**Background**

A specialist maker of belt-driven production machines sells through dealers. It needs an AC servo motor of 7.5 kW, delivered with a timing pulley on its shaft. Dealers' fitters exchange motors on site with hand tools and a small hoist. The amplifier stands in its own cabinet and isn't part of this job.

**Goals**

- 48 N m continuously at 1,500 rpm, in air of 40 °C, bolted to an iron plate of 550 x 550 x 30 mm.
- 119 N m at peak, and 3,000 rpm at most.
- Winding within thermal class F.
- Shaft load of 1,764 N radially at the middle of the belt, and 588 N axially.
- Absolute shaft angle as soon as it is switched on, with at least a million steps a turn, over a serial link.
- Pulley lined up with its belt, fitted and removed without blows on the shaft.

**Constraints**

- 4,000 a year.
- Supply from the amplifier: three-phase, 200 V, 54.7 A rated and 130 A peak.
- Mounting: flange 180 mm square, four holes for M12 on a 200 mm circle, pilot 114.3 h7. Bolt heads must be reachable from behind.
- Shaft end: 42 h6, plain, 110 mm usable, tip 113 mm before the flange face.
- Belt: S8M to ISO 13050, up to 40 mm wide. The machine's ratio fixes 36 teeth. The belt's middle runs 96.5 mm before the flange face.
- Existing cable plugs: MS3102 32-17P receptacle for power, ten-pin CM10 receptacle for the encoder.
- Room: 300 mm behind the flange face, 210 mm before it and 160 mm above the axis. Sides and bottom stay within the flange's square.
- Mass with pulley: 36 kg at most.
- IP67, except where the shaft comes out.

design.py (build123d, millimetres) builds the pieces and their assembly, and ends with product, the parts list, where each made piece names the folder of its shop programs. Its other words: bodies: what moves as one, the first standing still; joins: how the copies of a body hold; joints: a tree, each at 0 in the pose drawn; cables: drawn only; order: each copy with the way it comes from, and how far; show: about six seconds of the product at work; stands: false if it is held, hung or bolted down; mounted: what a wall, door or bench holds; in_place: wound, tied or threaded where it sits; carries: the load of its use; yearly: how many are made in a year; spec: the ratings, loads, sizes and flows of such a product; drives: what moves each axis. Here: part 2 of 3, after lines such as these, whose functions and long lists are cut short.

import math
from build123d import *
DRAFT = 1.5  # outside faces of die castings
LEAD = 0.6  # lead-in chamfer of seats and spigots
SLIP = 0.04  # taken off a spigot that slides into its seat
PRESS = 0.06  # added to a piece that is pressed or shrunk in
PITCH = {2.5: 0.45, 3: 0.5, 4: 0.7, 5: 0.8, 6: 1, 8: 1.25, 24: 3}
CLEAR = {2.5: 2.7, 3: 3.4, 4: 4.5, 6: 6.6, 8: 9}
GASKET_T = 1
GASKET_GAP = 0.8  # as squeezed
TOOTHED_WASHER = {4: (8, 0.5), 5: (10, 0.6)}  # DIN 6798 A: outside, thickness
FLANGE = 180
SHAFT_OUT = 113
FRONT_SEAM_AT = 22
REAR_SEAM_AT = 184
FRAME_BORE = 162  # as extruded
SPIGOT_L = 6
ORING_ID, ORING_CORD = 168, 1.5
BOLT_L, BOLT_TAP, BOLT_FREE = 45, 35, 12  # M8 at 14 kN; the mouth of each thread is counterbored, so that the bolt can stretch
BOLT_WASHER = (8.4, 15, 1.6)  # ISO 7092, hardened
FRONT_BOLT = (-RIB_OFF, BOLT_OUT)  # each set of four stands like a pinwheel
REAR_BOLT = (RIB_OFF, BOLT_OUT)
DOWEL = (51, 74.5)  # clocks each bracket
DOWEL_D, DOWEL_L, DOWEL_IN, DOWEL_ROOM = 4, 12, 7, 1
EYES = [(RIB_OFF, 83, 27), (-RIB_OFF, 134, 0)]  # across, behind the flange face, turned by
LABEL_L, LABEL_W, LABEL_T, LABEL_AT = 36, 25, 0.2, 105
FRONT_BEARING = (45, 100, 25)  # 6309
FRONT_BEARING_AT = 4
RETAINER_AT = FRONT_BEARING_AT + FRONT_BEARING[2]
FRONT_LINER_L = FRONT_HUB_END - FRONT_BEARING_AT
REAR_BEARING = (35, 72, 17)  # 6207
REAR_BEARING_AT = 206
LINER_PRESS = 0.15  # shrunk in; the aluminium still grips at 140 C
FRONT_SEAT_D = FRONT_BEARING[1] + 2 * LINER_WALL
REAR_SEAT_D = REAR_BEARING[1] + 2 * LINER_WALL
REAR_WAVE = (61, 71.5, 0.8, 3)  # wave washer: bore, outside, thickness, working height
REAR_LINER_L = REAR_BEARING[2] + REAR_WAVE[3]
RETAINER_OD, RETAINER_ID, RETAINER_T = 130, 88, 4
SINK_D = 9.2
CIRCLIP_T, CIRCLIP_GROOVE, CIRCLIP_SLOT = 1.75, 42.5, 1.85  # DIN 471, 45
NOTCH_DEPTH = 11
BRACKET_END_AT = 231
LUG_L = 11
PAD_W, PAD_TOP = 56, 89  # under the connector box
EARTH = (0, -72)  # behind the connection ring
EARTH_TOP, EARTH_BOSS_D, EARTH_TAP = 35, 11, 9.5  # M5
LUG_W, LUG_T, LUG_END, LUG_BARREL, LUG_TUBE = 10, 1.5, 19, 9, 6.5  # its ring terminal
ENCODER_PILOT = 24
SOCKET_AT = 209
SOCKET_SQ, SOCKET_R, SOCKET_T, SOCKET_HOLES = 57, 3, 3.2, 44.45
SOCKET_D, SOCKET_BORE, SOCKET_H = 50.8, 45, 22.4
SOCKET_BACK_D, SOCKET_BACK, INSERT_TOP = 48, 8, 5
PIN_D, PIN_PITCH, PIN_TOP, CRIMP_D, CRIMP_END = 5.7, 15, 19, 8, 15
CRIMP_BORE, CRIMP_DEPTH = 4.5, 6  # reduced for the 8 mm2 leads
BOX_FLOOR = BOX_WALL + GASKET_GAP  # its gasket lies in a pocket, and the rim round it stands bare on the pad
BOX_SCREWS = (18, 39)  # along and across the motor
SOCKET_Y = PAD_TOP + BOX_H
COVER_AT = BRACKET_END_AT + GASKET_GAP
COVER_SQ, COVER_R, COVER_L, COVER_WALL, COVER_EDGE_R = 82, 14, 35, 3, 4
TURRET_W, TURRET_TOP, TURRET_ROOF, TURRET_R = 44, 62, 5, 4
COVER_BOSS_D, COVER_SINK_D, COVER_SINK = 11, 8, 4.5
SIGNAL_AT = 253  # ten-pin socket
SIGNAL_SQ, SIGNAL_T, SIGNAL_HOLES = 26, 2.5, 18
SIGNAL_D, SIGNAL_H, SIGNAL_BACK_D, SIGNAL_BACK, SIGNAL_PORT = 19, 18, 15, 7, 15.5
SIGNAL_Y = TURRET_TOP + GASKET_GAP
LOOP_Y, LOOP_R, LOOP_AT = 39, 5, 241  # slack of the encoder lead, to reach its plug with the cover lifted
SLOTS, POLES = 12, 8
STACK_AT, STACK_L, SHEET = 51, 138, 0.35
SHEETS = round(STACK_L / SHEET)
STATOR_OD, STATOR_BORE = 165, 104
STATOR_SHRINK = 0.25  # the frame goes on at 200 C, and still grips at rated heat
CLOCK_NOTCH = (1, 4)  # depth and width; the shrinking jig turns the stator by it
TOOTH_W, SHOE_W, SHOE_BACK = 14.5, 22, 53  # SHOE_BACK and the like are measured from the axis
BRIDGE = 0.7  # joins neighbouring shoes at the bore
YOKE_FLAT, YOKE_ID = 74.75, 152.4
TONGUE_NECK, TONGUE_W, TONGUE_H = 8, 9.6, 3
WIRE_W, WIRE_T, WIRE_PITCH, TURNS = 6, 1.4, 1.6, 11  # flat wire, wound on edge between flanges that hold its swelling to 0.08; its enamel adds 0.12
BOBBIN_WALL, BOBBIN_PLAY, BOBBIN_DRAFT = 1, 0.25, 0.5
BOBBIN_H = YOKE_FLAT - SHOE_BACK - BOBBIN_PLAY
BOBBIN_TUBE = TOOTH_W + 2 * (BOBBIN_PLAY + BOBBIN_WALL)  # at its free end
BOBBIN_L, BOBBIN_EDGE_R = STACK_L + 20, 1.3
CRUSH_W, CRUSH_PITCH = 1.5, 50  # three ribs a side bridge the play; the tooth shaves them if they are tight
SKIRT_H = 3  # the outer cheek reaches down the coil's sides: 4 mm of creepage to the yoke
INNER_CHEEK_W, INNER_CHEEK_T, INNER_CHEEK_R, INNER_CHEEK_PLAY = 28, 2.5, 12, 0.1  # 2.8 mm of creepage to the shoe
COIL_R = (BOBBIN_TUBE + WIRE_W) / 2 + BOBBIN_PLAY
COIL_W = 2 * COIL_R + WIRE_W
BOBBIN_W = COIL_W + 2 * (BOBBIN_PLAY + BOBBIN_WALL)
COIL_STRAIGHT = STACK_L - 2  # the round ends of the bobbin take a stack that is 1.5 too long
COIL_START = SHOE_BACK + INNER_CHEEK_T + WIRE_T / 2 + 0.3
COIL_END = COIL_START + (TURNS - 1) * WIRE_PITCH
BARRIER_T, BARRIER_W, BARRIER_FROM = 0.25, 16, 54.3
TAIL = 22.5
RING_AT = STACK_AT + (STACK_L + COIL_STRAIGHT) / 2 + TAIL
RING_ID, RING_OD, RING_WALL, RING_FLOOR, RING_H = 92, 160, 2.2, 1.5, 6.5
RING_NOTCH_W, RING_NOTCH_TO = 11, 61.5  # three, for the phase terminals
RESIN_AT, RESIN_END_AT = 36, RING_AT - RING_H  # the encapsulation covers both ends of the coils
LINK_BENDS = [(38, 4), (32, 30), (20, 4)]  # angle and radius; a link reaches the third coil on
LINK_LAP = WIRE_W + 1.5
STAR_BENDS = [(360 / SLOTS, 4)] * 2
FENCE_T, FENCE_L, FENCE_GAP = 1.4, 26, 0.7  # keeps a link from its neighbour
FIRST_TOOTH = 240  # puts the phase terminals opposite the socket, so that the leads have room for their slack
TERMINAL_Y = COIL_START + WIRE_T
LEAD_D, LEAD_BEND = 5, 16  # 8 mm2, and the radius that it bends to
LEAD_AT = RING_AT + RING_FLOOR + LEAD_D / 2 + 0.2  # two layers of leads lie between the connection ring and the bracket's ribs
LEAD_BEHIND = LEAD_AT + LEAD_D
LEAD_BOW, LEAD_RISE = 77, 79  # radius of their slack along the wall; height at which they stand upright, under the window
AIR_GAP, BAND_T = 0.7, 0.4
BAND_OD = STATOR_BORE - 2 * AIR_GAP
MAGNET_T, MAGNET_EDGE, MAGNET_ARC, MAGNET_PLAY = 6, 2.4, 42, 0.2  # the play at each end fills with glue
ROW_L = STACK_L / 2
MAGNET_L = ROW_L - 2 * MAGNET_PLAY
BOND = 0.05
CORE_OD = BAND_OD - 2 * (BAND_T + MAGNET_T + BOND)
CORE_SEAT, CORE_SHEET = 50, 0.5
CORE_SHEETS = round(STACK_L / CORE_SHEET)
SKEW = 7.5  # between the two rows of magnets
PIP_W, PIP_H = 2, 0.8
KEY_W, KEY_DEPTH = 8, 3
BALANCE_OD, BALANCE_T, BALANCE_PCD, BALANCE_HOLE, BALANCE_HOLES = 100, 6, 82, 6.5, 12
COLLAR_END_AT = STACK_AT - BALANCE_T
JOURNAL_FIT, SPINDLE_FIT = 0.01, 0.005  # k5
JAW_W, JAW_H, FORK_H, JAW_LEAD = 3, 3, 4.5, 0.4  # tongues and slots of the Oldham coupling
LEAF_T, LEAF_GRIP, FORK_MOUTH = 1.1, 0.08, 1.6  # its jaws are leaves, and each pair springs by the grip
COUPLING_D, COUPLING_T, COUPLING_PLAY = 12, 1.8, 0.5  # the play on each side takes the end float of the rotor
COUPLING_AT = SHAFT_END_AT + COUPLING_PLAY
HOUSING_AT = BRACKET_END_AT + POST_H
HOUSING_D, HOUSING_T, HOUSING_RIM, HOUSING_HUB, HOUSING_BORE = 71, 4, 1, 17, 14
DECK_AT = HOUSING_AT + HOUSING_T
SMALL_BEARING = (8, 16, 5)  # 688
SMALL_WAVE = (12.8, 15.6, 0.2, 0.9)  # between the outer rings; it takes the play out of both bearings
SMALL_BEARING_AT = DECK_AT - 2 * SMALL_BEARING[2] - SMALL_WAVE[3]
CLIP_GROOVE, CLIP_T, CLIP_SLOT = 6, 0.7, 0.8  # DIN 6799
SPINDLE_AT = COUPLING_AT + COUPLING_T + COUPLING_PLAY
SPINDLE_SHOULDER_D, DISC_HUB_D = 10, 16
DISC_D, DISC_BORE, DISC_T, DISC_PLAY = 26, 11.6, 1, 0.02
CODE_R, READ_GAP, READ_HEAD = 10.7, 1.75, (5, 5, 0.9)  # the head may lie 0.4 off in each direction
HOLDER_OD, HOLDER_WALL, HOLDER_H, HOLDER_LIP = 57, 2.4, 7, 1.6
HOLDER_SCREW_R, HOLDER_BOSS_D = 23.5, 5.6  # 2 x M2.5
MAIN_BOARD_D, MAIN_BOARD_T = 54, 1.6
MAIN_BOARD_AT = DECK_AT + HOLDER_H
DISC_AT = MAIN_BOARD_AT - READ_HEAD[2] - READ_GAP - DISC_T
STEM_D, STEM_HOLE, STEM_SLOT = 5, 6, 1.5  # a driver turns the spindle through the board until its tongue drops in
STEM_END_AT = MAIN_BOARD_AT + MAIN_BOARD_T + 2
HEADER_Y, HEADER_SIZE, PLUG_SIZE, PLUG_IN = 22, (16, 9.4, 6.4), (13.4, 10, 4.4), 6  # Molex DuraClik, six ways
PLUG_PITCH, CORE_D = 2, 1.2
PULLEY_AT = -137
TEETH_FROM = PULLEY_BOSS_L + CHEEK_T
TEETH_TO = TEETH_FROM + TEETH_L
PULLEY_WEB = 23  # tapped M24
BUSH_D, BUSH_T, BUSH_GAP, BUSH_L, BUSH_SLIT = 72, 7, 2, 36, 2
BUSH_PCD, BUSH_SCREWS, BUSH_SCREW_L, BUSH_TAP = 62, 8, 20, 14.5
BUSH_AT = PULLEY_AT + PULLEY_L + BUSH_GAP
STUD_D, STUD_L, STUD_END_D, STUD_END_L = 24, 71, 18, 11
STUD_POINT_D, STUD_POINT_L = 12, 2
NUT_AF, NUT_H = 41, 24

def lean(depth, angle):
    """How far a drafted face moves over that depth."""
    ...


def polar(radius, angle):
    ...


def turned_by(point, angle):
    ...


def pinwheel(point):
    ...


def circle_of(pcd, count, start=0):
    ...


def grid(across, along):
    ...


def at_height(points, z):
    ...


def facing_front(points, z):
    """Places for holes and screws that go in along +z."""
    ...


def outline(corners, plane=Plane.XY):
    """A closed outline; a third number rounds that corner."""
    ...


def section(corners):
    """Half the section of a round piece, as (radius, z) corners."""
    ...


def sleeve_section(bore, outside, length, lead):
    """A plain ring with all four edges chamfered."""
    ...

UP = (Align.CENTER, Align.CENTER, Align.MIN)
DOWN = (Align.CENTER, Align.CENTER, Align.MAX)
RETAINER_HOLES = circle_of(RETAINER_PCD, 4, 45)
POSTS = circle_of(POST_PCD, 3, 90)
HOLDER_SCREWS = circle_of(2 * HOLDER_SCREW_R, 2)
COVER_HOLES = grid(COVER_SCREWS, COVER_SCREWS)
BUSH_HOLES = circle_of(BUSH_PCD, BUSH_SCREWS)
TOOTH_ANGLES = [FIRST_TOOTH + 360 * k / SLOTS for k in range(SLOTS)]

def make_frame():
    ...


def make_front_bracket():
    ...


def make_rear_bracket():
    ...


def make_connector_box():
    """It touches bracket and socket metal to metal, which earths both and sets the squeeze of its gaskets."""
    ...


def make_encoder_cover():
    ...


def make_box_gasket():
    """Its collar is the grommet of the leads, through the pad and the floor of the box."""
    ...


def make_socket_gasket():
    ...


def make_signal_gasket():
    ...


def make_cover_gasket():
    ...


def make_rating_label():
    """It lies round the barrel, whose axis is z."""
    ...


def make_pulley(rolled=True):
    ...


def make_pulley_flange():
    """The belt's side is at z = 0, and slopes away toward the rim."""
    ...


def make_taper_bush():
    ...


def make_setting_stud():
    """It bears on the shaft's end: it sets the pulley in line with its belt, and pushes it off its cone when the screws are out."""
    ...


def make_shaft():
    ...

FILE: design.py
# ================================================================ bearing seats
def make_front_liner():
    with BuildPart() as liner:  # both liners are shrunk into their castings instead of cast in, and then bored true to the spigot seat
        revolve(sleeve_section(FRONT_BEARING[1], FRONT_SEAT_D + LINER_PRESS, FRONT_LINER_L, LEAD), Axis.Z)
    return liner.part


def make_rear_liner():
    with BuildPart() as liner:  # the outer ring slides in it as the shaft warms
        revolve(sleeve_section(REAR_BEARING[1] + SLIP / 2, REAR_SEAT_D + LINER_PRESS, REAR_LINER_L, LEAD), Axis.Z)
    return liner.part


def make_bearing_retainer():
    with BuildPart() as plate:
        with BuildSketch():
            Circle(RETAINER_OD / 2)
            Circle(RETAINER_ID / 2, mode=Mode.SUBTRACT)
        extrude(amount=RETAINER_T)
        with Locations(*at_height(RETAINER_HOLES, RETAINER_T)):
            CounterSinkHole(CLEAR[4] / 2, SINK_D / 2, counter_sink_angle=90)
    return plate.part


# ================================================================ stator
def all_round(half):
    """The corners of one half of a tooth, mirrored and repeated for all twelve."""
    tooth = [(x, -y) for x, y in reversed(half)] + half
    return [turned_by(corner, 360 * k / SLOTS) for k in range(SLOTS) for corner in tooth]


def tongue(flat):
    return [(YOKE_FLAT + TONGUE_H, TONGUE_W / 2), (flat, TONGUE_NECK / 2)]


def tooth_corners():
    shoe = (math.sqrt((STATOR_BORE / 2 + BRIDGE) ** 2 - (SHOE_W / 2) ** 2), SHOE_W / 2)
    flat = YOKE_FLAT + PRESS / 2
    return all_round([*tongue(flat), (flat, TOOTH_W / 2), (SHOE_BACK, TOOTH_W / 2), shoe])


def yoke_corners():
    return all_round([*tongue(YOKE_FLAT), (YOKE_FLAT, math.sqrt((YOKE_ID / 2) ** 2 - YOKE_FLAT**2))])


def make_tooth_lamination():
    """The core is divided so that the coils go on from outside; the twelve teeth hang together at the bore"""
    with BuildPart() as sheet:
        with BuildSketch():
            Polygon(*tooth_corners(), align=None)
            Circle(STATOR_BORE / 2, mode=Mode.SUBTRACT)
        extrude(amount=SHEET)
    return sheet.part


def make_yoke_lamination():
    with BuildPart() as sheet:
        with BuildSketch():
            Circle((STATOR_OD + STATOR_SHRINK) / 2)
            Polygon(*yoke_corners(), align=None, mode=Mode.SUBTRACT)
            with Locations(((STATOR_OD + STATOR_SHRINK) / 2, 0)):
                RectangleRounded(2 * CLOCK_NOTCH[0], CLOCK_NOTCH[1], 0.5, mode=Mode.SUBTRACT)
        extrude(amount=SHEET)
    return sheet.part


def bobbin_passage():
    """The way of the tooth, which widens toward the outer cheek."""
    with BuildPart() as passage:
        with BuildSketch():
            SlotCenterToCenter(COIL_STRAIGHT, BOBBIN_TUBE - 2 * BOBBIN_WALL, rotation=90)
            with GridLocations(TOOTH_W + BOBBIN_WALL, CRUSH_PITCH, 2, 3):
                Rectangle(BOBBIN_WALL, CRUSH_W, mode=Mode.SUBTRACT)
        extrude(amount=BOBBIN_H, taper=-BOBBIN_DRAFT)
    return passage.part


def make_bobbin(passage=True):
    """A sleeve with the outer cheek; the finished coil slides over its free end. Its y runs along the stack, and its z outward along the tooth."""
    half, inner, under = BOBBIN_W / 2, BOBBIN_W / 2 - BOBBIN_WALL, BOBBIN_H - BOBBIN_WALL
    skirt = [(half, BOBBIN_H, BOBBIN_EDGE_R), (half, under - SKIRT_H), (inner, under - SKIRT_H), (inner, under)]
    with BuildPart() as bobbin:
        extrude(section([*skirt, *[(-x, *rest) for x, *rest in reversed(skirt)]]), amount=BOBBIN_L / 2, both=True)
        with BuildSketch():
            SlotCenterToCenter(COIL_STRAIGHT, BOBBIN_TUBE, rotation=90)
        extrude(amount=BOBBIN_H, taper=-BOBBIN_DRAFT)
        if passage:
            add(bobbin_passage(), mode=Mode.SUBTRACT)
    return bobbin.part


def make_bobbin_cheek():
    """It follows the coil onto the sleeve, and lies on the shoe."""
    with BuildPart() as cheek:
        with BuildSketch():
            RectangleRounded(INNER_CHEEK_W, BOBBIN_L + 2 * INNER_CHEEK_T, INNER_CHEEK_R)
            SlotCenterToCenter(COIL_STRAIGHT, BOBBIN_TUBE + INNER_CHEEK_PLAY, rotation=90, mode=Mode.SUBTRACT)
        extrude(amount=INNER_CHEEK_T)
    return cheek.part


def make_coil():
    """It lies as its bobbin does. Both tails point to +y, and it climbs only at that end, so that its two sides are level."""
    end, top = COIL_STRAIGHT / 2, COIL_END - COIL_START
    with BuildPart() as turn:
        with GridLocations(2 * COIL_R, 1, 2, 1):
            Box(WIRE_W, COIL_STRAIGHT, WIRE_T)
        with BuildSketch(Plane.XZ.offset(end)):
            with Locations((-COIL_R, 0)):
                Rectangle(WIRE_W, WIRE_T)
        revolve(axis=Axis((0, -end, 0), (0, 0, 1)), revolution_arc=180)
    with BuildPart() as climb:
        with BuildSketch(Plane.XZ.offset(-end)):
            with Locations((COIL_R, 0)):
                Rectangle(WIRE_W, WIRE_T)
        sweep(path=Edge.make_helix(2 * WIRE_PITCH, WIRE_PITCH, COIL_R).translate((0, end, 0)), is_frenet=True)
    levels = [(0, 0, k * WIRE_PITCH) for k in range(TURNS)]
    with BuildPart() as coil:
        with Locations(*levels):
            add(turn.part)
        with Locations(*levels[:-1]):
            add(climb.part)
        with Locations((-COIL_R, end + TAIL / 2, 0), (COIL_R, end + TAIL / 2, top)):
            Box(WIRE_W, TAIL, WIRE_T)
    return coil.part


def make_phase_barrier():
    with BuildPart() as strip:
        with BuildSketch():
            RectangleRounded(BARRIER_W, BOBBIN_L, 1)
        extrude(amount=BARRIER_T)
    return strip.part


def walk(start, feeds, bends):
    """Follows flat wire that starts along +y and bends to the left: its end, and the centre and heading of each bend."""
    (x, y), heading, turns = start, 90, []
    for feed, (angle, radius) in zip(feeds, [*bends, (0, 0)]):
        x, y = x + polar(feed, heading)[0], y + polar(feed, heading)[1]
        cx, cy = x + polar(radius, heading + 90)[0], y + polar(radius, heading + 90)[1]
        turns.append(((cx, cy), heading))
        heading += angle
        x, y = cx + polar(radius, heading - 90)[0], cy + polar(radius, heading - 90)[1]
    return (x, y), turns


def link_path():
    """Start and straights of a link: from inside one coil's outer tail to outside the inner tail of the third coil on."""
    start, end = (COIL_END - WIRE_T, COIL_R - WIRE_W / 2), (COIL_R - WIRE_W / 2, COIL_START + WIRE_T)
    (x, y), turns = walk(start, [LINK_LAP, 0, 0, LINK_LAP], LINK_BENDS)
    (ax, ay), (bx, by), dx, dy = polar(1, turns[1][1]), polar(1, turns[2][1]), end[0] - x, end[1] - y
    return start, [LINK_LAP, (dx * by - dy * bx) / (ax * by - ay * bx), (ax * dy - ay * dx) / (ax * by - ay * bx), LINK_LAP]


def star_path():
    """Start and straights of the star bar, which lies outside three neighbouring outer tails."""
    flat, (angle, radius) = COIL_END + WIRE_T, STAR_BENDS[0]
    half = lean(flat - radius, angle / 2)
    return (flat, COIL_R - WIRE_W / 2), [half - COIL_R + WIRE_W / 2, 2 * half, half + COIL_R + WIRE_W / 2]


def bent_wire(start, feeds, bends):
    with BuildPart() as wire:
        with BuildLine():
            line = PolarLine(start, feeds[0], 90)
            for (angle, radius), feed in zip(bends, feeds[1:]):
                arc = JernArc(line @ 1, line % 1, radius, angle)
                line = PolarLine(arc @ 1, feed, direction=arc % 1)
        with BuildSketch(Plane.XZ.offset(-start[1])):
            with Locations((start[0], WIRE_W / 2)):
                Rectangle(WIRE_T, WIRE_W)
        sweep()
    return wire.part


def make_coil_link():
    return bent_wire(*link_path(), LINK_BENDS)


def make_star_bar():
    return bent_wire(*star_path(), STAR_BENDS)


def make_connection_ring():
    """It goes over the soldered links, and parts them from the leads and the earth screw. z = 0 is its floor."""
    inner, outer, slope = RING_ID / 2, RING_OD / 2, lean(RING_H, 1)
    centre, heading = walk(*link_path(), LINK_BENDS)[1][1]
    with BuildPart() as ring:
        revolve(section([(inner, RING_FLOOR), (outer, RING_FLOOR), (outer - slope, -RING_H), (outer - RING_WALL + slope, -RING_H), (outer - RING_WALL, 0, 0.6),
                         (inner + RING_WALL, 0, 0.6), (inner + RING_WALL - slope, -RING_H), (inner + slope, -RING_H)]), Axis.Z)
        with BuildSketch():
            with PolarLocations(0, SLOTS - 3, FIRST_TOOTH, 270), Locations(Location((*centre, 0), (0, 0, heading - 90))), Locations((LINK_BENDS[1][1] - WIRE_T / 2 - FENCE_GAP, 0)):
                Rectangle(FENCE_T, FENCE_L, align=Align.MAX)
        extrude(amount=-RING_H, taper=1)
        with BuildSketch(Plane.XY.offset(RING_FLOOR)):
            with PolarLocations(0, 3, FIRST_TOOTH, 90), Locations((RING_NOTCH_TO, -COIL_R)):
                RectangleRounded(RING_NOTCH_TO - inner + 2 * RING_NOTCH_W, RING_NOTCH_W, 1.5, align=(Align.MAX, Align.CENTER))
        extrude(amount=-RING_FLOOR - RING_H, taper=-1, mode=Mode.SUBTRACT)
    return ring.part


def pole_room():
    """What a bobbin takes up with its cheek, coil and barrier; z = 0 is the motor's axis."""
    skirt = SHOE_BACK + BOBBIN_H - BOBBIN_WALL - SKIRT_H
    with BuildPart() as room:
        with BuildSketch(Plane.XY.offset(SHOE_BACK)):
            RectangleRounded(INNER_CHEEK_W, BOBBIN_L + 2 * INNER_CHEEK_T, INNER_CHEEK_R)
        extrude(amount=INNER_CHEEK_T)
        with BuildSketch(Plane.XY.offset(SHOE_BACK + INNER_CHEEK_T)):
            SlotCenterToCenter(COIL_STRAIGHT, COIL_W, rotation=90)
        extrude(amount=skirt - SHOE_BACK - INNER_CHEEK_T)
        with BuildSketch(Plane.XY.offset(skirt)):
            Rectangle(BOBBIN_W, BOBBIN_L)
            SlotCenterToCenter(COIL_STRAIGHT, COIL_W, rotation=90)
        extrude(amount=YOKE_FLAT - skirt)
        with Locations((COIL_W / 2 + BARRIER_T / 2, 0, BARRIER_FROM)):
            Box(BARRIER_T, BOBBIN_L, BARRIER_W, align=UP)
        with Locations(*[(side * COIL_R, (COIL_STRAIGHT + TAIL) / 2, z) for side, z in ((-1, COIL_START), (1, COIL_END))]):
            Box(WIRE_W, TAIL, WIRE_T)
    return room.part


def make_encapsulation():
    """Cast in the frame under vacuum, round a mandrel in the bore. It also fills the gaps within each pole, where it is not drawn"""
    inner, outer = STATOR_BORE / 2, FRAME_BORE / 2
    with BuildPart() as resin:
        revolve(section([(inner, RESIN_AT), (outer, RESIN_AT), (outer, RESIN_END_AT), (inner, RESIN_END_AT)]), Axis.Z)
        with BuildSketch(Plane.XY.offset(STACK_AT)):
            Circle(STATOR_OD / 2)
            Polygon(*yoke_corners(), align=None, mode=Mode.SUBTRACT)
            Polygon(*tooth_corners(), align=None)
        extrude(amount=STACK_L, mode=Mode.SUBTRACT)
        with Locations((0, 0, STACK_AT + STACK_L / 2)), PolarLocations(0, SLOTS), Locations(Location(Plane.YZ)):
            add(pole_room(), mode=Mode.SUBTRACT)
    return resin.part


# ================================================================ rotor
def make_rotor_lamination():
    """Its tongue stands half the skew off a pole, so that turning the sheet over staggers the second row of magnets."""
    with BuildPart() as sheet:
        with BuildSketch():
            Circle(CORE_OD / 2)
            with PolarLocations(CORE_OD / 2, POLES, SKEW / 2 + 180 / POLES):
                Rectangle(2 * PIP_H, PIP_W)  # these space the magnets
            Circle(CORE_SEAT / 2, mode=Mode.SUBTRACT)
            with Locations((0, CORE_SEAT / 2)):
                Rectangle(KEY_W - 0.1, 2 * (KEY_DEPTH - 0.4))
        extrude(amount=CORE_SHEET)
    return sheet.part


def make_balance_ring():
    bore, rim = CORE_SEAT / 2, BALANCE_OD / 2
    with BuildPart() as ring:
        revolve(section([(bore + LEAD, 0), (rim, 0), (rim, BALANCE_T), (bore, BALANCE_T), (bore, LEAD)]), Axis.Z)
        with PolarLocations(BALANCE_PCD / 2, BALANCE_HOLES):
            Hole(BALANCE_HOLE / 2)  # take the balancing putty
    return ring.part


def magnet_section():
    """Thick in the middle and thin at the edges, for a sine-shaped field."""
    r, half = CORE_OD / 2 + BOND, MAGNET_ARC / 2
    with BuildSketch() as magnet:
        with BuildLine():
            ThreePointArc(polar(r, -half), (r, 0), polar(r, half))
            Line(polar(r, half), polar(r + MAGNET_EDGE, half))
            ThreePointArc(polar(r + MAGNET_EDGE, half), (r + MAGNET_T, 0), polar(r + MAGNET_EDGE, -half))
            Line(polar(r + MAGNET_EDGE, -half), polar(r, -half))
        make_face()
    return magnet.sketch


def make_magnet():
    with BuildPart() as magnet:
        extrude(magnet_section(), amount=MAGNET_L, dir=(0, 0, 1))
    return magnet.part


def make_retaining_band():
    """Wound wet, it fills the hollows between the magnets."""
    with BuildPart() as band:
        for row, side in enumerate((1, -1)):
            with BuildSketch(Plane.XY.offset(row * ROW_L)):
                Circle(BAND_OD / 2)
                Circle(CORE_OD / 2 + MAGNET_EDGE + BAND_T, mode=Mode.SUBTRACT)
                with PolarLocations(0, POLES, side * SKEW / 2):
                    add(magnet_section(), mode=Mode.SUBTRACT)
            extrude(amount=ROW_L)
    return band.part


# ================================================================ encoder
def housing_outside():
    hub, plate = (ENCODER_PILOT - SLIP) / 2, HOUSING_D / 2
    return [(hub - LEAD, -HOUSING_HUB), (hub, LEAD - HOUSING_HUB), (hub, 0), (plate - 0.3, 0), (plate, 0.3), (plate, HOUSING_T + HOUSING_RIM)]


def housing_inside():
    """From the rim that centres the dust ring down to the bearings' shoulder."""
    recess, seat, shoulder = HOLDER_OD / 2 + 0.1, (SMALL_BEARING[1] + SLIP / 2) / 2, SMALL_BEARING_AT - HOUSING_AT
    return [(recess + 0.3, HOUSING_T + HOUSING_RIM), (recess, HOUSING_T + HOUSING_RIM - 0.3), (recess, HOUSING_T), (seat + 0.3, HOUSING_T), (seat, HOUSING_T - 0.3), (seat, shoulder), (HOUSING_BORE / 2, shoulder)]


def make_encoder_housing():
    with BuildPart() as housing:
        revolve(section([*housing_outside(), *housing_inside(), (HOUSING_BORE / 2, -HOUSING_HUB)]), Axis.Z)
        for places, d in ((POSTS, CLEAR[3]), (HOLDER_SCREWS, 2.5)):
            with Locations(*places):
                Hole(d / 2)
    return housing.part


def spindle_outside():
    """From the tongue, past the spigot of the disc, to the stem."""
    r, shoulder, hub, spigot, stem = (SMALL_BEARING[0] + SPINDLE_FIT) / 2, SPINDLE_SHOULDER_D / 2, DISC_HUB_D / 2, (DISC_BORE - DISC_PLAY) / 2, STEM_D / 2
    deck, disc, end = DECK_AT - SPINDLE_AT, DISC_AT - SPINDLE_AT, STEM_END_AT - SPINDLE_AT
    step = disc + DISC_T + 0.3
    return [(r - 0.3, 0), (r, 0.3), (r, deck), (shoulder, deck), (shoulder, deck + 1), (hub, deck + 1), (hub, disc),
            (spigot, disc), (spigot, step - 0.3), (spigot - 0.3, step), (stem, step), (stem, end - 0.3), (stem - 0.3, end)]


def make_encoder_shaft():
    corners, r = spindle_outside(), SMALL_BEARING[0] / 2
    with BuildPart() as spindle:
        revolve(section([(0, 0), *corners, (0, corners[-1][1])]), Axis.Z)
        with Locations((0, 0, SMALL_BEARING_AT - SPINDLE_AT)):
            Cylinder(r + 1, CLIP_SLOT, align=DOWN, mode=Mode.SUBTRACT)
            Cylinder(CLIP_GROOVE / 2, CLIP_SLOT, align=DOWN)
        for side in (-1, 1):
            flat = [(JAW_W / 2 - JAW_LEAD, 0), (JAW_W / 2, JAW_LEAD), (JAW_W / 2, FORK_H), (r + 1, FORK_H), (r + 1, 0)]
            extrude(section([(side * x, z) for x, z in flat]), amount=r + 1, both=True, mode=Mode.SUBTRACT)
        with Locations((0, 0, corners[-1][1])):
            Box(STEM_SLOT, 2 * STEM_D, STEM_SLOT, align=DOWN, mode=Mode.SUBTRACT)  # in line with the tongue
    return spindle.part


def make_encoder_coupling():
    """An Oldham disc: a split tongue toward the motor, and a fork across it toward the encoder. Their leaves spring, so there is no backlash."""
    tongue, fork, top = (JAW_W + LEAF_GRIP) / 2, (JAW_W - LEAF_GRIP) / 2, COUPLING_T + FORK_H
    tongue_leaf = [(tongue, 0), (tongue, JAW_LEAD - JAW_H), (tongue - JAW_LEAD, -JAW_H), (tongue - LEAF_T, -JAW_H), (tongue - LEAF_T, 0)]
    fork_leaf = [(fork, COUPLING_T), (fork, top - FORK_MOUTH), (fork + JAW_LEAD, top), (fork + JAW_LEAD + LEAF_T - 0.1, top), (fork + JAW_LEAD + LEAF_T, COUPLING_T)]
    r = COUPLING_D / 2
    with BuildPart() as coupling:
        Cylinder(r, COUPLING_T, align=UP)
        for leaf, plane in ((tongue_leaf, Plane.YZ), (fork_leaf, Plane.XZ)):
            for side in (-1, 1):
                extrude(outline([(side * x, z) for x, z in leaf], plane), amount=r, both=True)
        revolve(section([(0, -JAW_H), (r - lean(COUPLING_T + JAW_H, DRAFT), -JAW_H), (r, COUPLING_T), (r - lean(FORK_H, DRAFT), top), (0, top)]), Axis.Z, mode=Mode.INTERSECT)
    return coupling.part


def dust_ring_pins():
    """The core pins of the two screw holes."""
    with BuildPart() as pins:
        with Locations(*HOLDER_SCREWS):
            Cone(CLEAR[2.5] / 2 + lean(HOLDER_H, 0.6), CLEAR[2.5] / 2, HOLDER_H, align=UP)
    return pins.part


def make_dust_ring():
    """It shuts the disc in, and centres the main board over it."""
    outer, inner, board, slope = HOLDER_OD / 2, HOLDER_OD / 2 - HOLDER_WALL, MAIN_BOARD_D / 2 + 0.2, lean(HOLDER_H, 1)
    with BuildPart() as ring:
        revolve(section([(inner + slope, 0), (outer - slope - 0.3, 0), (outer - slope, 0.3), (outer, HOLDER_H), (outer, HOLDER_H + HOLDER_LIP), (board, HOLDER_H + HOLDER_LIP), (board, HOLDER_H), (inner, HOLDER_H)]), Axis.Z)
        with BuildSketch(Plane.XY.offset(HOLDER_H)):
            with PolarLocations(HOLDER_SCREW_R + 1, 2):
                RectangleRounded(HOLDER_BOSS_D + 2, HOLDER_BOSS_D, HOLDER_BOSS_D / 2 - 0.3)
            Circle(board, mode=Mode.INTERSECT)
        extrude(amount=-HOLDER_H, taper=1)
        add(dust_ring_pins(), mode=Mode.SUBTRACT)
    return ring.part


def make_main_board():
    with BuildPart() as board:
        with BuildSketch():
            Circle(MAIN_BOARD_D / 2)
            for places, d in ((HOLDER_SCREWS, CLEAR[2.5]), ([(0, 0)], STEM_HOLE)):
                with Locations(*places):
                    Circle(d / 2, mode=Mode.SUBTRACT)
        extrude(amount=MAIN_BOARD_T)
    return board.part


# ================================================================ bought parts
def cap_screw(d, length):
    """ISO 4762."""
    head, key = {3: (5.5, 2.5), 4: (7, 3), 6: (10, 5), 8: (13, 6)}[d]
    tip, edge = min(0.12 * d, 0.6), 0.1 * d
    with BuildPart() as screw:
        revolve(section([(0, -length), (d / 2 - tip, -length), (d / 2, tip - length), (d / 2, 0), (head / 2, 0), (head / 2, d - edge), (head / 2 - edge, d), (0, d)]), Axis.Z)
        with BuildSketch(Plane.XY.offset(d)):
            RegularPolygon(key / 2, 6, major_radius=False)
        extrude(amount=-0.55 * d, mode=Mode.SUBTRACT)
    return screw.part


def pan_screw(d, length):
    """ISO 7045."""
    head, high = {2.5: (5, 2.1), 3: (5.6, 2.4), 4: (8, 3.1), 5: (9.5, 3.7)}[d]
    tip = 0.12 * d
    with BuildPart() as screw:
        revolve(section([(0, -length), (d / 2 - tip, -length), (d / 2, tip - length), (d / 2, 0), (head / 2, 0), (head / 2, high, 0.55 * high), (0, high)]), Axis.Z)
        with BuildSketch(Plane.XY.offset(high)):
            Rectangle(d, d / 4)
            Rectangle(d / 4, d)
        extrude(amount=-0.55 * high, mode=Mode.SUBTRACT)
    return screw.part


def make_retainer_screw():
    """ISO 10642 M4 x 12."""
    with BuildPart() as screw:
        revolve(section([(0, -12), (1.6, -12), (2, -11.6), (2, -2.48), (4.48, 0), (0, 0)]), Axis.Z)
        with BuildSketch():
            RegularPolygon(1.25, 6, major_radius=False)
        extrude(amount=-1.8, mode=Mode.SUBTRACT)
    return screw.part


def make_bolt_washer():
    with BuildPart() as washer:
        with BuildSketch():
            Circle(BOLT_WASHER[1] / 2)
            Circle(BOLT_WASHER[0] / 2, mode=Mode.SUBTRACT)
        extrude(amount=BOLT_WASHER[2])
    return washer.part


def toothed_washer(d):
    """DIN 6798 A, pressed flat."""
    outside, thickness = TOOTHED_WASHER[d]
    with BuildPart() as washer:
        with BuildSketch():
            Circle(outside / 2)
            Circle((d + 0.3) / 2, mode=Mode.SUBTRACT)
            with PolarLocations(outside / 2, 11):
                Rectangle(outside / 4, 0.3, mode=Mode.SUBTRACT)
        extrude(amount=thickness)
    return washer.part


def make_eye_bolt():
    """M8: the ring and collar of JIS B 1168 on a short shank, so that its hole stays blind beside the stator."""
    outer, wire, collar, high, shank = 32.6, 6.3, 16, 33.3, 13
    with BuildPart() as bolt:
        revolve(section([(0, -shank), (3.25, -shank), (4, 0.75 - shank), (4, 0), (collar / 2, 0), (collar / 2, 3, 1), (wire / 3, 6), (0, 6)]), Axis.Z)
        with Locations(Location((0, 0, high - outer / 2), (90, 0, 0))):
            Torus((outer - wire) / 2, wire / 2)
    return bolt.part


def make_lock_nut():
    """Heavy hexagon nut M24, EN 14399-4 across flats."""
    flat, corner = NUT_AF / 2, NUT_AF / math.sqrt(3) + 0.1
    edge = lean(corner - flat, 30)
    with BuildPart() as nut:
        with BuildSketch():
            RegularPolygon(flat, 6, major_radius=False)
        extrude(amount=NUT_H)
        revolve(section([(STUD_D / 2, 0), (flat - 0.1, 0), (corner, edge), (corner, NUT_H - edge), (flat - 0.1, NUT_H), (STUD_D / 2, NUT_H)]), Axis.Z, mode=Mode.INTERSECT)
    return nut.part


def make_power_socket():
    """The shell; z = 0 is the underside of its flange."""
    with BuildPart() as shell:
        with BuildSketch():
            RectangleRounded(SOCKET_SQ, SOCKET_SQ, SOCKET_R)
            with GridLocations(SOCKET_HOLES, SOCKET_HOLES, 2, 2):
                Circle(CLEAR[4] / 2, mode=Mode.SUBTRACT)
        extrude(amount=SOCKET_T)
        r, relief = SOCKET_D / 2, SOCKET_T + 3  # 2 inch coupling thread above a relief
        revolve(section([(0, -SOCKET_BACK), (SOCKET_BACK_D / 2, -SOCKET_BACK), (SOCKET_BACK_D / 2, 1), (r - 1, 1), (r - 1, relief), (r, relief + 1), (r, SOCKET_H - 1), (r - 1, SOCKET_H), (0, SOCKET_H)]), Axis.Z)
        Hole(SOCKET_BORE / 2)
        with Locations((-SOCKET_BORE / 2, 0, INSERT_TOP)):
            Box(3, 3, SOCKET_H - INSERT_TOP - 2, align=UP)  # key
    return shell.part


def make_power_insert():
    with BuildPart() as insert:
        with BuildSketch(Plane.XY.offset(-SOCKET_BACK)):
            Circle(SOCKET_BORE / 2)
            with GridLocations(PIN_PITCH, PIN_PITCH, 2, 2):
                Circle(PIN_D / 2, mode=Mode.SUBTRACT)
        extrude(amount=SOCKET_BACK + INSERT_TOP)
    return insert.part


def make_power_pin():
    """Size 4 contact with its crimp barrel; it clicks into the insert from behind."""
    r, barrel = PIN_D / 2, CRIMP_D / 2
    with BuildPart() as pin:
        revolve(section([(0, CRIMP_DEPTH - CRIMP_END), (CRIMP_BORE / 2, CRIMP_DEPTH - CRIMP_END), (CRIMP_BORE / 2, -CRIMP_END), (barrel, -CRIMP_END), (barrel, -SOCKET_BACK), (r, -SOCKET_BACK), (r, PIN_TOP, r - 0.3), (0, PIN_TOP)]), Axis.Z)
    return pin.part


def make_signal_socket():
    """The shell and insert; z = 0 is the underside of its flange."""
    with BuildPart() as shell:
        with BuildSketch():
            RectangleRounded(SIGNAL_SQ, SIGNAL_SQ, 3)
            with GridLocations(SIGNAL_HOLES, SIGNAL_HOLES, 2, 2):
                Circle(CLEAR[3] / 2, mode=Mode.SUBTRACT)
        extrude(amount=SIGNAL_T)
        r, back = SIGNAL_D / 2, SIGNAL_BACK_D / 2
        revolve(section([(0, -SIGNAL_BACK), (back, -SIGNAL_BACK), (back, 1), (r, 1), (r, 9), (r - 1, 9), (r - 1, 11), (r, 12), (r, SIGNAL_H - 1), (r - 1, SIGNAL_H), (r - 2, SIGNAL_H), (r - 2, 8), (0, 8)]), Axis.Z)
        with Locations((2 - r, 0, 8)):
            Box(2, 1.5, SIGNAL_H - 9, align=UP)  # key
        with Locations(*at_height(circle_of(9, 8, 22.5) + circle_of(3.4, 2), 8)):
            Cylinder(0.5, 7, align=UP)
    return shell.part


def bearing_split(size):
    """Outside of the inner ring."""
    return size[0] + 0.325 * (size[1] - size[0])


def ball_track(size, play=0):
    """The ring that the balls sweep."""
    with BuildPart() as track:
        with Locations((0, 0, size[2] / 2)):
            Torus((size[0] + size[1]) / 4, 0.15 * (size[1] - size[0]) + play)
    return track.part


def inner_ring(size, edge):
    bore, split, width = size[0] / 2, bearing_split(size) / 2, size[2]
    with BuildPart() as ring:
        revolve(section([(bore + edge, 0), (split, 0), (split, width), (bore + edge, width), (bore, width - edge), (bore, edge)]), Axis.Z)
        add(ball_track(size, SLIP), mode=Mode.SUBTRACT)
    return ring.part


def outer_ring(size, edge):
    """With its two seals or shields, and the balls behind them."""
    seal, outside, width, sunk = bearing_split(size) / 2 + 0.2, size[1] / 2, size[2], edge / 2
    land = outside - 0.125 * (size[1] - size[0])
    with BuildPart() as ring:
        revolve(section([(seal, sunk), (land, sunk), (land, 0), (outside - edge, 0), (outside, edge), (outside, width - edge), (outside - edge, width), (land, width), (land, width - sunk), (seal, width - sunk)]), Axis.Z)
        add(ball_track(size))
    return ring.part


def make_circlip():
    """DIN 471 45 x 1.75, sprung into its groove."""
    inner, back, lug, wide, gap, eye = CIRCLIP_GROOVE / 2, 4.7, 6.7, 5, 5.6, 2.5
    across = (gap + wide) / 2
    with BuildPart() as ring:
        with BuildSketch():
            with Locations((0, 0.2 * back)):
                Circle(inner + 0.8 * back)
            with Locations((-across, -0.6 * inner), (across, -0.6 * inner)):
                Rectangle(wide, inner + lug, align=(Align.CENTER, Align.MAX))
            Circle(inner + lug, mode=Mode.INTERSECT)
            Circle(inner, mode=Mode.SUBTRACT)
            Rectangle(gap, inner + 2 * lug, align=(Align.CENTER, Align.MAX), mode=Mode.SUBTRACT)
            with Locations(*[(side * across, -math.sqrt((inner + lug - eye) ** 2 - across**2)) for side in (-1, 1)]):
                Circle(eye / 2, mode=Mode.SUBTRACT)
        extrude(amount=CIRCLIP_T)
    return ring.part


def make_e_clip():
    """DIN 6799, groove 6."""
    with BuildPart() as clip:
        with BuildSketch():
            Circle(6)
            Circle(CLIP_GROOVE / 2, mode=Mode.SUBTRACT)
            Rectangle(7, 5.3, align=(Align.MIN, Align.CENTER), mode=Mode.SUBTRACT)
        extrude(amount=CLIP_T)
    return clip.part

def wave_washer(bore, outside, thickness, high):
    """Three waves, at its working height."""
    wave = (high - thickness) / 2
    edges = [Edge.make_spline([(*polar(d / 2, a), wave + wave * math.cos(math.radians(3 * a))) for a in range(0, 360, 10)], periodic=True) for d in (bore, outside)]
    with BuildPart() as washer:
        extrude(Face.make_surface_from_curves(*edges), amount=thickness, dir=(0, 0, 1))
    return washer.part


def make_o_ring():
    with BuildPart() as ring:
        Torus((ORING_ID + ORING_CORD) / 2, ORING_CORD / 2)
    return ring.part


def make_dowel():
    r = DOWEL_D / 2
    with BuildPart() as pin:
        revolve(section([(0, 0), (r - 0.4, 0), (r, 0.4), (r, DOWEL_L - 0.4), (r - 0.4, DOWEL_L), (0, DOWEL_L)]), Axis.Z)
    return pin.part


def make_earth_terminal():
    """Ring terminal for 8 mm2 and M5; the wire leaves along +x."""
    with BuildPart() as lug:
        with BuildSketch():
            Circle(LUG_W / 2)
            Rectangle(LUG_END - LUG_BARREL + 1, LUG_TUBE, align=(Align.MIN, Align.CENTER))
            Circle(5.3 / 2, mode=Mode.SUBTRACT)
        extrude(amount=LUG_T)
        with BuildSketch(Plane.YZ.offset(LUG_END)):
            with Locations((0, LUG_TUBE / 2 + 0.1)):
                Circle(LUG_TUBE / 2 - 0.1)
        extrude(amount=-LUG_BARREL)
    return lug.part


def make_phase_terminal():
    """Flag terminal for 8 mm2: its tab laps a coil's tail, which ends at y = 0, and its barrel lies along x."""
    reach = LEAD_AT - RING_AT
    with BuildPart() as terminal:
        with Locations((0, -WIRE_W, 0)):
            Box(WIRE_W, WIRE_W + reach, WIRE_T, align=(Align.CENTER, Align.MIN, Align.CENTER))
        with Locations((0, reach, 0)):
            Cylinder(LUG_TUBE / 2, LUG_BARREL, rotation=(0, 90, 0))
    return terminal.part


def make_code_disc():
    with BuildPart() as disc:
        with BuildSketch():
            Circle(DISC_D / 2)
            Circle(DISC_BORE / 2, mode=Mode.SUBTRACT)
        extrude(amount=DISC_T)
    return disc.part


def make_read_head():
    with BuildPart() as head:
        Box(*READ_HEAD, align=UP)
    return head.part


def make_board_header():
    """Its mouth is at y = 0 and faces +y."""
    with BuildPart() as header:
        Box(*HEADER_SIZE, align=(Align.CENTER, Align.MAX, Align.MIN))
        with Locations((0, 0, HEADER_SIZE[2] / 2)):
            Box(PLUG_SIZE[0], PLUG_IN, PLUG_SIZE[2], align=(Align.CENTER, Align.MAX, Align.CENTER), mode=Mode.SUBTRACT)
        with Locations((0, 0, HEADER_SIZE[2])):
            Box(2, PLUG_IN, 1, align=(Align.CENTER, Align.MAX, Align.MAX), mode=Mode.SUBTRACT)  # keyway
    return header.part


def make_lead_plug():
    """Its nose is at y = 0."""
    with BuildPart() as plug:
        Box(*PLUG_SIZE, align=(Align.CENTER, Align.MIN, Align.CENTER))
        Box(2, PLUG_SIZE[1], HEADER_SIZE[2] / 2, align=(Align.CENTER, Align.MIN, Align.MIN))  # key
    return plug.part


# ================================================================ assembly
MOTOR = Location(Plane(origin=(0, 0, FLANGE / 2), x_dir=(0, 1, 0), z_dir=(1, 0, 0)))  # it lies on its ribs, with the flange face at x = 0
OVER = Location((0, 0, 0), (0, 180, 0))


def on_axis(z, turn=0):
    return MOTOR * Location((0, 0, z), (0, 0, turn))


def from_behind(points, z):
    return [MOTOR * Location(point) for point in at_height(points, z)]


def from_front(points, z):
    return [MOTOR * place for place in facing_front(points, z)]


def on_top(z, y, x=0, turn=0):
    """Upright, y above the axis and x beside it."""
    return Location((z, x, FLANGE / 2 + y), (0, 0, turn))


def on_teeth(radius, angles=TOOTH_ANGLES):
    return [on_axis(STACK_AT + STACK_L / 2, angle) * Location(Plane.YZ.offset(radius)) for angle in angles]


def spot(x, y, z):
    """A point about the motor's axis, in the product's frame."""
    return [z, x, FLANGE / 2 + y]


if __name__ == "__main__":
    tooth, yoke, rotor_sheet = make_tooth_lamination(), make_yoke_lamination(), make_rotor_lamination()
    bobbin, cheek, coil, barrier, link, magnet = make_bobbin(), make_bobbin_cheek(), make_coil(), make_phase_barrier(), make_coil_link(), make_magnet()
    balance_ring, pulley_flange, o_ring, dowel, eye_bolt = make_balance_ring(), make_pulley_flange(), make_o_ring(), make_dowel(), make_eye_bolt()
    bolt, bolt_washer, retainer_screw, power_pin, terminal = cap_screw(8, BOLT_L), make_bolt_washer(), make_retainer_screw(), make_power_pin(), make_phase_terminal()
    box_screw, cover_screw, bush_screw = cap_screw(4, 10), cap_screw(4, 40), cap_screw(6, BUSH_SCREW_L)
    socket_screw, socket_washer, signal_screw, post_screw, board_screw = pan_screw(4, 12), toothed_washer(4), pan_screw(3, 8), pan_screw(3, 10), pan_screw(2.5, 12)
    small_inner, small_outer = inner_ring(SMALL_BEARING, 0.2), outer_ring(SMALL_BEARING, 0.3)
    sheets_at = [STACK_AT + k * SHEET for k in range(SHEETS)]
    core_sheets_at = [STACK_AT + k * CORE_SHEET for k in range(CORE_SHEETS)]
    small_bearings_at = [SMALL_BEARING_AT, DECK_AT - SMALL_BEARING[2]]
    squeeze = (GASKET_T - GASKET_GAP) / 2
    lug_end, earth_at, board_top = REAR_SEAM_AT + LUG_L, REAR_SEAM_AT + EARTH_TOP, MAIN_BOARD_AT + MAIN_BOARD_T
    assembly = Compound(children=[
        on_axis(FRONT_SEAM_AT) * make_frame(),  # Frame-1
        on_axis(0) * make_front_bracket(),  # Front bracket-1
        on_axis(REAR_SEAM_AT) * make_rear_bracket(),  # Rear bracket-1
        *[on_axis(z) * o_ring for z in (FRONT_SEAM_AT - SPIGOT_L / 2, REAR_SEAM_AT + SPIGOT_L / 2)],  # Spigot seal
        *[place * dowel for place in from_front([DOWEL], FRONT_SEAM_AT + DOWEL_IN) + from_behind([DOWEL], REAR_SEAM_AT - DOWEL_IN)],  # Dowel
        *[place * bolt_washer for place in from_front(pinwheel(FRONT_BOLT), NOTCH_DEPTH) + from_behind(pinwheel(REAR_BOLT), lug_end)],  # Bolt washer
        *[place * bolt for place in from_front(pinwheel(FRONT_BOLT), NOTCH_DEPTH - BOLT_WASHER[2]) + from_behind(pinwheel(REAR_BOLT), lug_end + BOLT_WASHER[2])],  # Bracket bolt
        *[on_top(z, FLANGE / 2, x, turn) * eye_bolt for x, z, turn in EYES],  # Eye bolt
        on_axis(LABEL_AT) * make_rating_label(),  # Rating label-1
        on_axis(FRONT_BEARING_AT) * make_front_liner(),  # Front liner-1
        on_axis(FRONT_BEARING_AT) * outer_ring(FRONT_BEARING, 1.5),  # Front bearing outer-1
        on_axis(FRONT_BEARING_AT) * inner_ring(FRONT_BEARING, 1.5),  # Front bearing inner-1
        on_axis(FRONT_BEARING_AT - CIRCLIP_T) * make_circlip(),  # Circlip-1
        on_axis(RETAINER_AT) * make_bearing_retainer(),  # Bearing retainer-1
        *[place * retainer_screw for place in from_behind(RETAINER_HOLES, RETAINER_AT + RETAINER_T - 0.12)],  # Retainer screw
        on_axis(REAR_BEARING_AT + REAR_LINER_L) * OVER * make_rear_liner(),  # Rear liner-1
        on_axis(REAR_BEARING_AT) * outer_ring(REAR_BEARING, 1),  # Rear bearing outer-1
        on_axis(REAR_BEARING_AT) * inner_ring(REAR_BEARING, 1),  # Rear bearing inner-1
        on_axis(REAR_BEARING_AT + REAR_BEARING[2]) * wave_washer(*REAR_WAVE),  # Wave washer-1
        *[on_axis(z, FIRST_TOOTH) * yoke for z in sheets_at],  # Yoke lamination
        *[on_axis(z, FIRST_TOOTH) * tooth for z in sheets_at],  # Tooth lamination
        *[place * bobbin for place in on_teeth(SHOE_BACK)],  # Bobbin
        *[place * cheek for place in on_teeth(SHOE_BACK)],  # Bobbin cheek
        *[place * coil for place in on_teeth(COIL_START)],  # Coil
        *[place * Location((COIL_W / 2, 0, 0), (0, 90, 0)) * barrier for place in on_teeth(BARRIER_FROM + BARRIER_W / 2)],  # Phase barrier
        on_axis(RING_AT) * make_connection_ring(),  # Connection ring-1
        *[on_axis(RING_AT - WIRE_W, angle) * link for angle in TOOTH_ANGLES[:-3]],  # Coil link
        on_axis(RING_AT - WIRE_W, TOOTH_ANGLES[-3]) * make_star_bar(),  # Star bar-1
        *[place * Location((-COIL_R, COIL_STRAIGHT / 2 + TAIL, 0)) * terminal for place in on_teeth(TERMINAL_Y, TOOTH_ANGLES[:3])],  # Phase terminal
        on_axis(0, FIRST_TOOTH) * make_encapsulation(),  # Encapsulation-1
        on_axis(0) * make_shaft(),  # Shaft-1
        *[on_axis(z) * balance_ring for z in (COLLAR_END_AT, STACK_AT + STACK_L)],  # Balance ring
        *[(on_axis(z) if z < STACK_AT + ROW_L else on_axis(z + CORE_SHEET) * OVER) * rotor_sheet for z in core_sheets_at],  # Rotor lamination
        *[on_axis(STACK_AT + row * ROW_L + MAGNET_PLAY, side * SKEW / 2 + 360 * k / POLES) * magnet for row, side in enumerate((1, -1)) for k in range(POLES)],  # Magnet
        on_axis(STACK_AT) * make_retaining_band(),  # Retaining band-1
        from_behind([EARTH], earth_at - LUG_T)[0] * make_earth_terminal(),  # Earth terminal-1
        from_front([EARTH], earth_at - LUG_T)[0] * toothed_washer(5),  # Earth washer-1
        from_front([EARTH], earth_at - LUG_T - TOOTHED_WASHER[5][1])[0] * pan_screw(5, 10),  # Earth screw-1
        on_top(SOCKET_AT, PAD_TOP - squeeze) * make_box_gasket(),  # Box gasket-1
        on_top(SOCKET_AT, PAD_TOP) * make_connector_box(),  # Connector box-1
        *[on_top(SOCKET_AT + z, PAD_TOP + BOX_FLOOR, x) * box_screw for z, x in grid(*BOX_SCREWS)],  # Box screw
        on_top(SOCKET_AT, SOCKET_Y - GASKET_GAP - squeeze) * make_socket_gasket(),  # Socket gasket-1
        on_top(SOCKET_AT, SOCKET_Y) * make_power_socket(),  # Power socket-1
        on_top(SOCKET_AT, SOCKET_Y) * make_power_insert(),  # Power insert-1
        *[on_top(SOCKET_AT + z, SOCKET_Y, x) * power_pin for z, x in grid(PIN_PITCH, PIN_PITCH)],  # Power pin
        *[on_top(SOCKET_AT + z, SOCKET_Y + SOCKET_T, x) * socket_washer for z, x in grid(SOCKET_HOLES, SOCKET_HOLES)],  # Socket washer
        *[on_top(SOCKET_AT + z, SOCKET_Y + SOCKET_T + TOOTHED_WASHER[4][1], x) * socket_screw for z, x in grid(SOCKET_HOLES, SOCKET_HOLES)],  # Socket screw
        on_axis(COUPLING_AT) * make_encoder_coupling(),  # Encoder coupling-1
        on_axis(HOUSING_AT) * make_encoder_housing(),  # Encoder housing-1
        *[place * post_screw for place in from_behind(POSTS, DECK_AT + HOUSING_RIM)],  # Encoder screw
        on_axis(SPINDLE_AT) * make_encoder_shaft(),  # Encoder shaft-1
        *[on_axis(z) * small_outer for z in small_bearings_at],  # Encoder bearing outer
        *[on_axis(z) * small_inner for z in small_bearings_at],  # Encoder bearing inner
        on_axis(SMALL_BEARING_AT - CLIP_T) * make_e_clip(),  # Encoder clip-1
        on_axis(SMALL_BEARING_AT + SMALL_BEARING[2]) * wave_washer(*SMALL_WAVE),  # Encoder spring-1
        on_axis(DISC_AT) * make_code_disc(),  # Code disc-1
        on_axis(DECK_AT) * make_dust_ring(),  # Dust ring-1
        from_front([(0, -CODE_R)], MAIN_BOARD_AT)[0] * make_read_head(),  # Read head-1
        on_axis(MAIN_BOARD_AT) * make_main_board(),  # Main board-1
        *[place * board_screw for place in from_behind(HOLDER_SCREWS, board_top)],  # Board screw
        from_behind([(0, HEADER_Y)], board_top)[0] * make_board_header(),  # Board header-1
        from_behind([(0, HEADER_Y - PLUG_IN)], board_top + HEADER_SIZE[2] / 2)[0] * make_lead_plug(),  # Lead plug-1
        on_axis(BRACKET_END_AT - squeeze) * make_cover_gasket(),  # Cover gasket-1
        on_axis(COVER_AT) * make_encoder_cover(),  # Encoder cover-1
        *[place * cover_screw for place in from_behind(COVER_HOLES, COVER_AT + COVER_L - COVER_SINK)],  # Cover screw
        on_top(SIGNAL_AT, TURRET_TOP - squeeze) * make_signal_gasket(),  # Signal gasket-1
        on_top(SIGNAL_AT, SIGNAL_Y) * make_signal_socket(),  # Signal socket-1
        *[on_top(SIGNAL_AT + z, SIGNAL_Y + SIGNAL_T, x) * signal_screw for z, x in grid(SIGNAL_HOLES, SIGNAL_HOLES)],  # Signal screw
        on_axis(PULLEY_AT) * make_pulley(),  # Pulley-1
        *[place * pulley_flange for place in (on_axis(PULLEY_AT + TEETH_FROM) * OVER, on_axis(PULLEY_AT + TEETH_TO))],  # Pulley flange
        on_axis(BUSH_AT) * make_taper_bush(),  # Taper bush-1
        *[place * bush_screw for place in from_behind(BUSH_HOLES, BUSH_AT + BUSH_T)],  # Bush screw
        on_axis(-SHAFT_OUT - STUD_L) * make_setting_stud(),  # Setting stud-1
        on_axis(PULLEY_AT - NUT_H) * make_lock_nut(),  # Lock nut-1
    ])


# ================================================================ product
BACK, FRONT, ABOVE = [1, 0, 0], [-1, 0, 0], [0, 0, 1]
BLACK = "#1b1b1c paint"


def made(name, material, finish, **more):
    return {name: {"folder": name.lower().replace(" ", "_"), "material": material, "finish": finish, **more}}


def bought(name, what, finish, material=None, grams=None, **more):
    return {name: {"bought": what, "finish": finish, **({"material": material, "grams": grams} if material else {}), **more}}


def thread(male, d, start, end):
    return [{"male": male, "d": d, "pitch": PITCH[d], "from": [0, 0, start], "to": [0, 0, end]}]


def copies(name, count, first=1):
    return [f"{name}-{k}" for k in range(first, first + count)]


def put(names, way=None, travel=0):
    return {"put": [names] if isinstance(names, str) else names, **({"from": way, "travel": travel} if way else {})}


def outward(angle):
    return [0, *polar(1, angle)]


def stack(name, sheets):
    """The die locks each sheet to the next by dimples, which are left out"""
    return {"group": name, "steps": [put(sheets[0]), *[put(sheet, BACK, 2) for sheet in sheets[1:]]]}


def power_lead(colour, start, heading, side, layer, bow):
    """From its terminal it runs in a wide bow behind the connection ring, on one side of the hub, and up through the window to its pin.

    The bow's points are (degrees from the top, radius)."""
    x, pin_y, pin_at = PIN_PITCH / 2, SOCKET_Y - CRIMP_END, SOCKET_AT + (PIN_PITCH if layer == LEAD_BEHIND else -PIN_PITCH) / 2
    along = [(polar(radius, 90 - angle), 180 - angle) for angle, radius in bow]
    upward = [((x + LEAD_BEND + polar(LEAD_BEND, angle + 90)[0], LEAD_RISE + polar(LEAD_BEND, angle + 90)[1]), angle) for angle in (165, 140, 115, 90)]
    way = [(spot(side * u, v, layer), outward(90 + side * (angle - 90))) for (u, v), angle in along + upward]
    rise, shift = polar(1, 2 * math.degrees(math.atan2(pin_at - layer, pin_y - LEAD_RISE)))
    way += [(spot(side * x, (LEAD_RISE + pin_y) / 2, (layer + pin_at) / 2), [shift, 0, rise]), (spot(side * x, pin_y, pin_at), ABOVE)]
    return {"d": LEAD_D, "finish": colour, "through": [["frame", *point] for point in [(spot(*start), heading), *way]]}


def phase_lead(k, colour, side, layer, bow):
    mouth = turned_by((TERMINAL_Y, side * LUG_BARREL / 2 - COIL_R), TOOTH_ANGLES[k])
    return power_lead(colour, (*mouth, LEAD_AT), outward(TOOTH_ANGLES[k] + side * 90), side, layer, bow)


def encoder_core(k, colour):
    """From the plug on the main board, in a loop through the turret, to the back of the signal socket."""
    x, plug_at, upper = (2.5 - k) * PLUG_PITCH, MAIN_BOARD_AT + MAIN_BOARD_T + HEADER_SIZE[2] / 2, LOOP_Y + 2 * LOOP_R
    way = [(HEADER_Y - PLUG_IN + PLUG_SIZE[1], plug_at, ABOVE), (LOOP_Y - LOOP_R, plug_at, ABOVE), (LOOP_Y, plug_at - LOOP_R, FRONT), (LOOP_Y, LOOP_AT, FRONT),
           (LOOP_Y + LOOP_R, LOOP_AT - LOOP_R, ABOVE), (upper, LOOP_AT, BACK), (upper, SIGNAL_AT - LOOP_R, BACK), (SIGNAL_Y - SIGNAL_BACK, SIGNAL_AT, ABOVE)]
    return {"d": CORE_D, "finish": colour, "through": [["frame", spot(x if y <= LOOP_Y else (2 - k) * 1.5, y, z), heading] for y, z, heading in way]}


POWER_SOCKET = "box receptacle 32-17P to MS3102 sizes, 4 crimp pins of size 4 with reduced barrels for 8 mm2, 80 A, 500 V"
FRONT_UNIT, REAR_UNIT = "ball bearing 6309-2RS C3, 45 x 100 x 25, FKM seals, grease for 150 C", "ball bearing 6207-2Z C3, 35 x 72 x 17, grease for 150 C"
SMALL_UNIT = "ball bearing 688-2Z, 8 x 16 x 5, grease for 150 C"
YOKES, TEETH_SHEETS, ROTOR_SHEETS = copies("Yoke lamination", SHEETS), copies("Tooth lamination", SHEETS), copies("Rotor lamination", CORE_SHEETS)
SMALL_BEARINGS = [[f"Encoder bearing inner-{k}", f"Encoder bearing outer-{k}"] for k in (1, 2)]

product = {
    "name": "AC servo motor, 7.5 kW, with timing pulley",
    "yearly": 4000,
    "pieces": {
        **made("Frame", "aluminium 6063-T6", BLACK),
        **made("Front bracket", "aluminium A356", BLACK),
        **made("Rear bracket", "aluminium A380", BLACK),
        **made("Connector box", "aluminium A380", BLACK),
        **made("Encoder cover", "aluminium A380", BLACK),
        **made("Front liner", "structural steel S355", "steel"),
        **made("Rear liner", "structural steel S355", "steel"),
        **made("Bearing retainer", "mild steel S235", "zinc steel"),
        **made("Yoke lamination", "electrical steel M270-35A", "steel"),
        **made("Tooth lamination", "electrical steel M270-35A", "steel"),
        **made("Rotor lamination", "electrical steel M400-50A", "steel"),
        **made("Bobbin", "PPS-GF40", "#e6dcc3 plastic"),
        **made("Bobbin cheek", "PPS-GF40", "#e6dcc3 plastic"),
        **made("Coil", "copper", "copper"),  # the wire of coils, links and star bar is bought with class H enamel, and stripped at the laps
        **made("Phase barrier", "PET", "#f2ecd8 plastic"),  # film faced with aramid paper
        **made("Connection ring", "PPS-GF40", "#e6dcc3 plastic"),
        **made("Coil link", "copper", "copper"),
        **made("Star bar", "copper", "copper"),
        **made("Shaft", "steel C45", "bright steel"),
        **made("Balance ring", "stainless steel 304", "stainless steel"),
        **made("Encoder housing", "aluminium 6061-T6", "aluminium"),
        **made("Encoder shaft", "stainless steel 303", "stainless steel"),
        **made("Encoder coupling", "PPSU", "#c98a2b plastic"),
        **made("Dust ring", "PBT-GF30", "black plastic"),
        **made("Main board", "FR4", "green"),
        **made("Box gasket", "rubber FKM", "black rubber"),
        **made("Socket gasket", "rubber FKM", "black rubber"),
        **made("Cover gasket", "rubber FKM", "black rubber"),
        **made("Signal gasket", "rubber NBR", "black rubber"),
        **made("Rating label", "PET", "white plastic"),
        **made("Pulley", "steel C45", "blackened steel", threads=thread(False, STUD_D, 0, PULLEY_WEB), set=True),
        **made("Pulley flange", "structural steel S355", "blackened steel"),
        **made("Taper bush", "steel C45", "blackened steel"),
        **made("Setting stud", "free-cutting steel 11SMnPb30", "zinc steel", threads=thread(True, STUD_D, STUD_END_L, STUD_L - STUD_POINT_L)),
        **bought("Front bearing inner", FRONT_UNIT, "bright steel", "bearing steel", 260),
        **bought("Front bearing outer", FRONT_UNIT, "bright steel", "bearing steel", 570),
        **bought("Rear bearing inner", REAR_UNIT, "bright steel", "bearing steel", 90),
        **bought("Rear bearing outer", REAR_UNIT, "bright steel", "bearing steel", 200),
        **bought("Encoder bearing inner", SMALL_UNIT, "bright steel", "bearing steel", 1.3),
        **bought("Encoder bearing outer", SMALL_UNIT, "bright steel", "bearing steel", 2.7),
        **bought("Circlip", "shaft circlip DIN 471 45 x 1.75, groove 42.5 x 1.85", "blackened spring steel", "spring steel", 7.2, flexible=True),
        **bought("Encoder clip", "DIN6799 6", "blackened steel"),
        **bought("Wave washer", "wave spring washer for bearing 6207, 71.5 x 61 x 0.8, free height 6, 160 N", "bright steel", "spring steel", 6.9),
        **bought("Encoder spring", "wave spring washer for bearing 625, 15.6 x 12.8 x 0.2, 20 N", "bright steel", "spring steel", 0.1, flexible=True),
        **bought("Magnet", f"arc magnet, neodymium N45UH, 34 x {MAGNET_T} x {MAGNET_L:g}, nickel-plated", "nickel", "neodymium-iron-boron", 86),
        **bought("Retaining band", "banding tape, glass fibre and epoxy, class F", "#c9b36a plastic", "glass fibre and epoxy", 140),
        **bought("Encapsulation", "casting resin, epoxy with mineral filler, 1 W/mK, class H", "black plastic", "filled epoxy", 820),
        **bought("Spigot seal", f"ORING {ORING_ID}x{ORING_CORD}", "black rubber", "rubber FKM", 1.7),
        **bought("Dowel", f"ISO2338 {DOWEL_D}x{DOWEL_L}", "steel"),
        **bought("Bracket bolt", f"ISO4762 M8x{BOLT_L}", BLACK),
        **bought("Bolt washer", "plain washer M8, ISO 7092, 8.4 x 15 x 1.6, 300 HV", BLACK, "hardened steel", 1.5),
        **bought("Retainer screw", "ISO10642 M4x12", "zinc steel"),
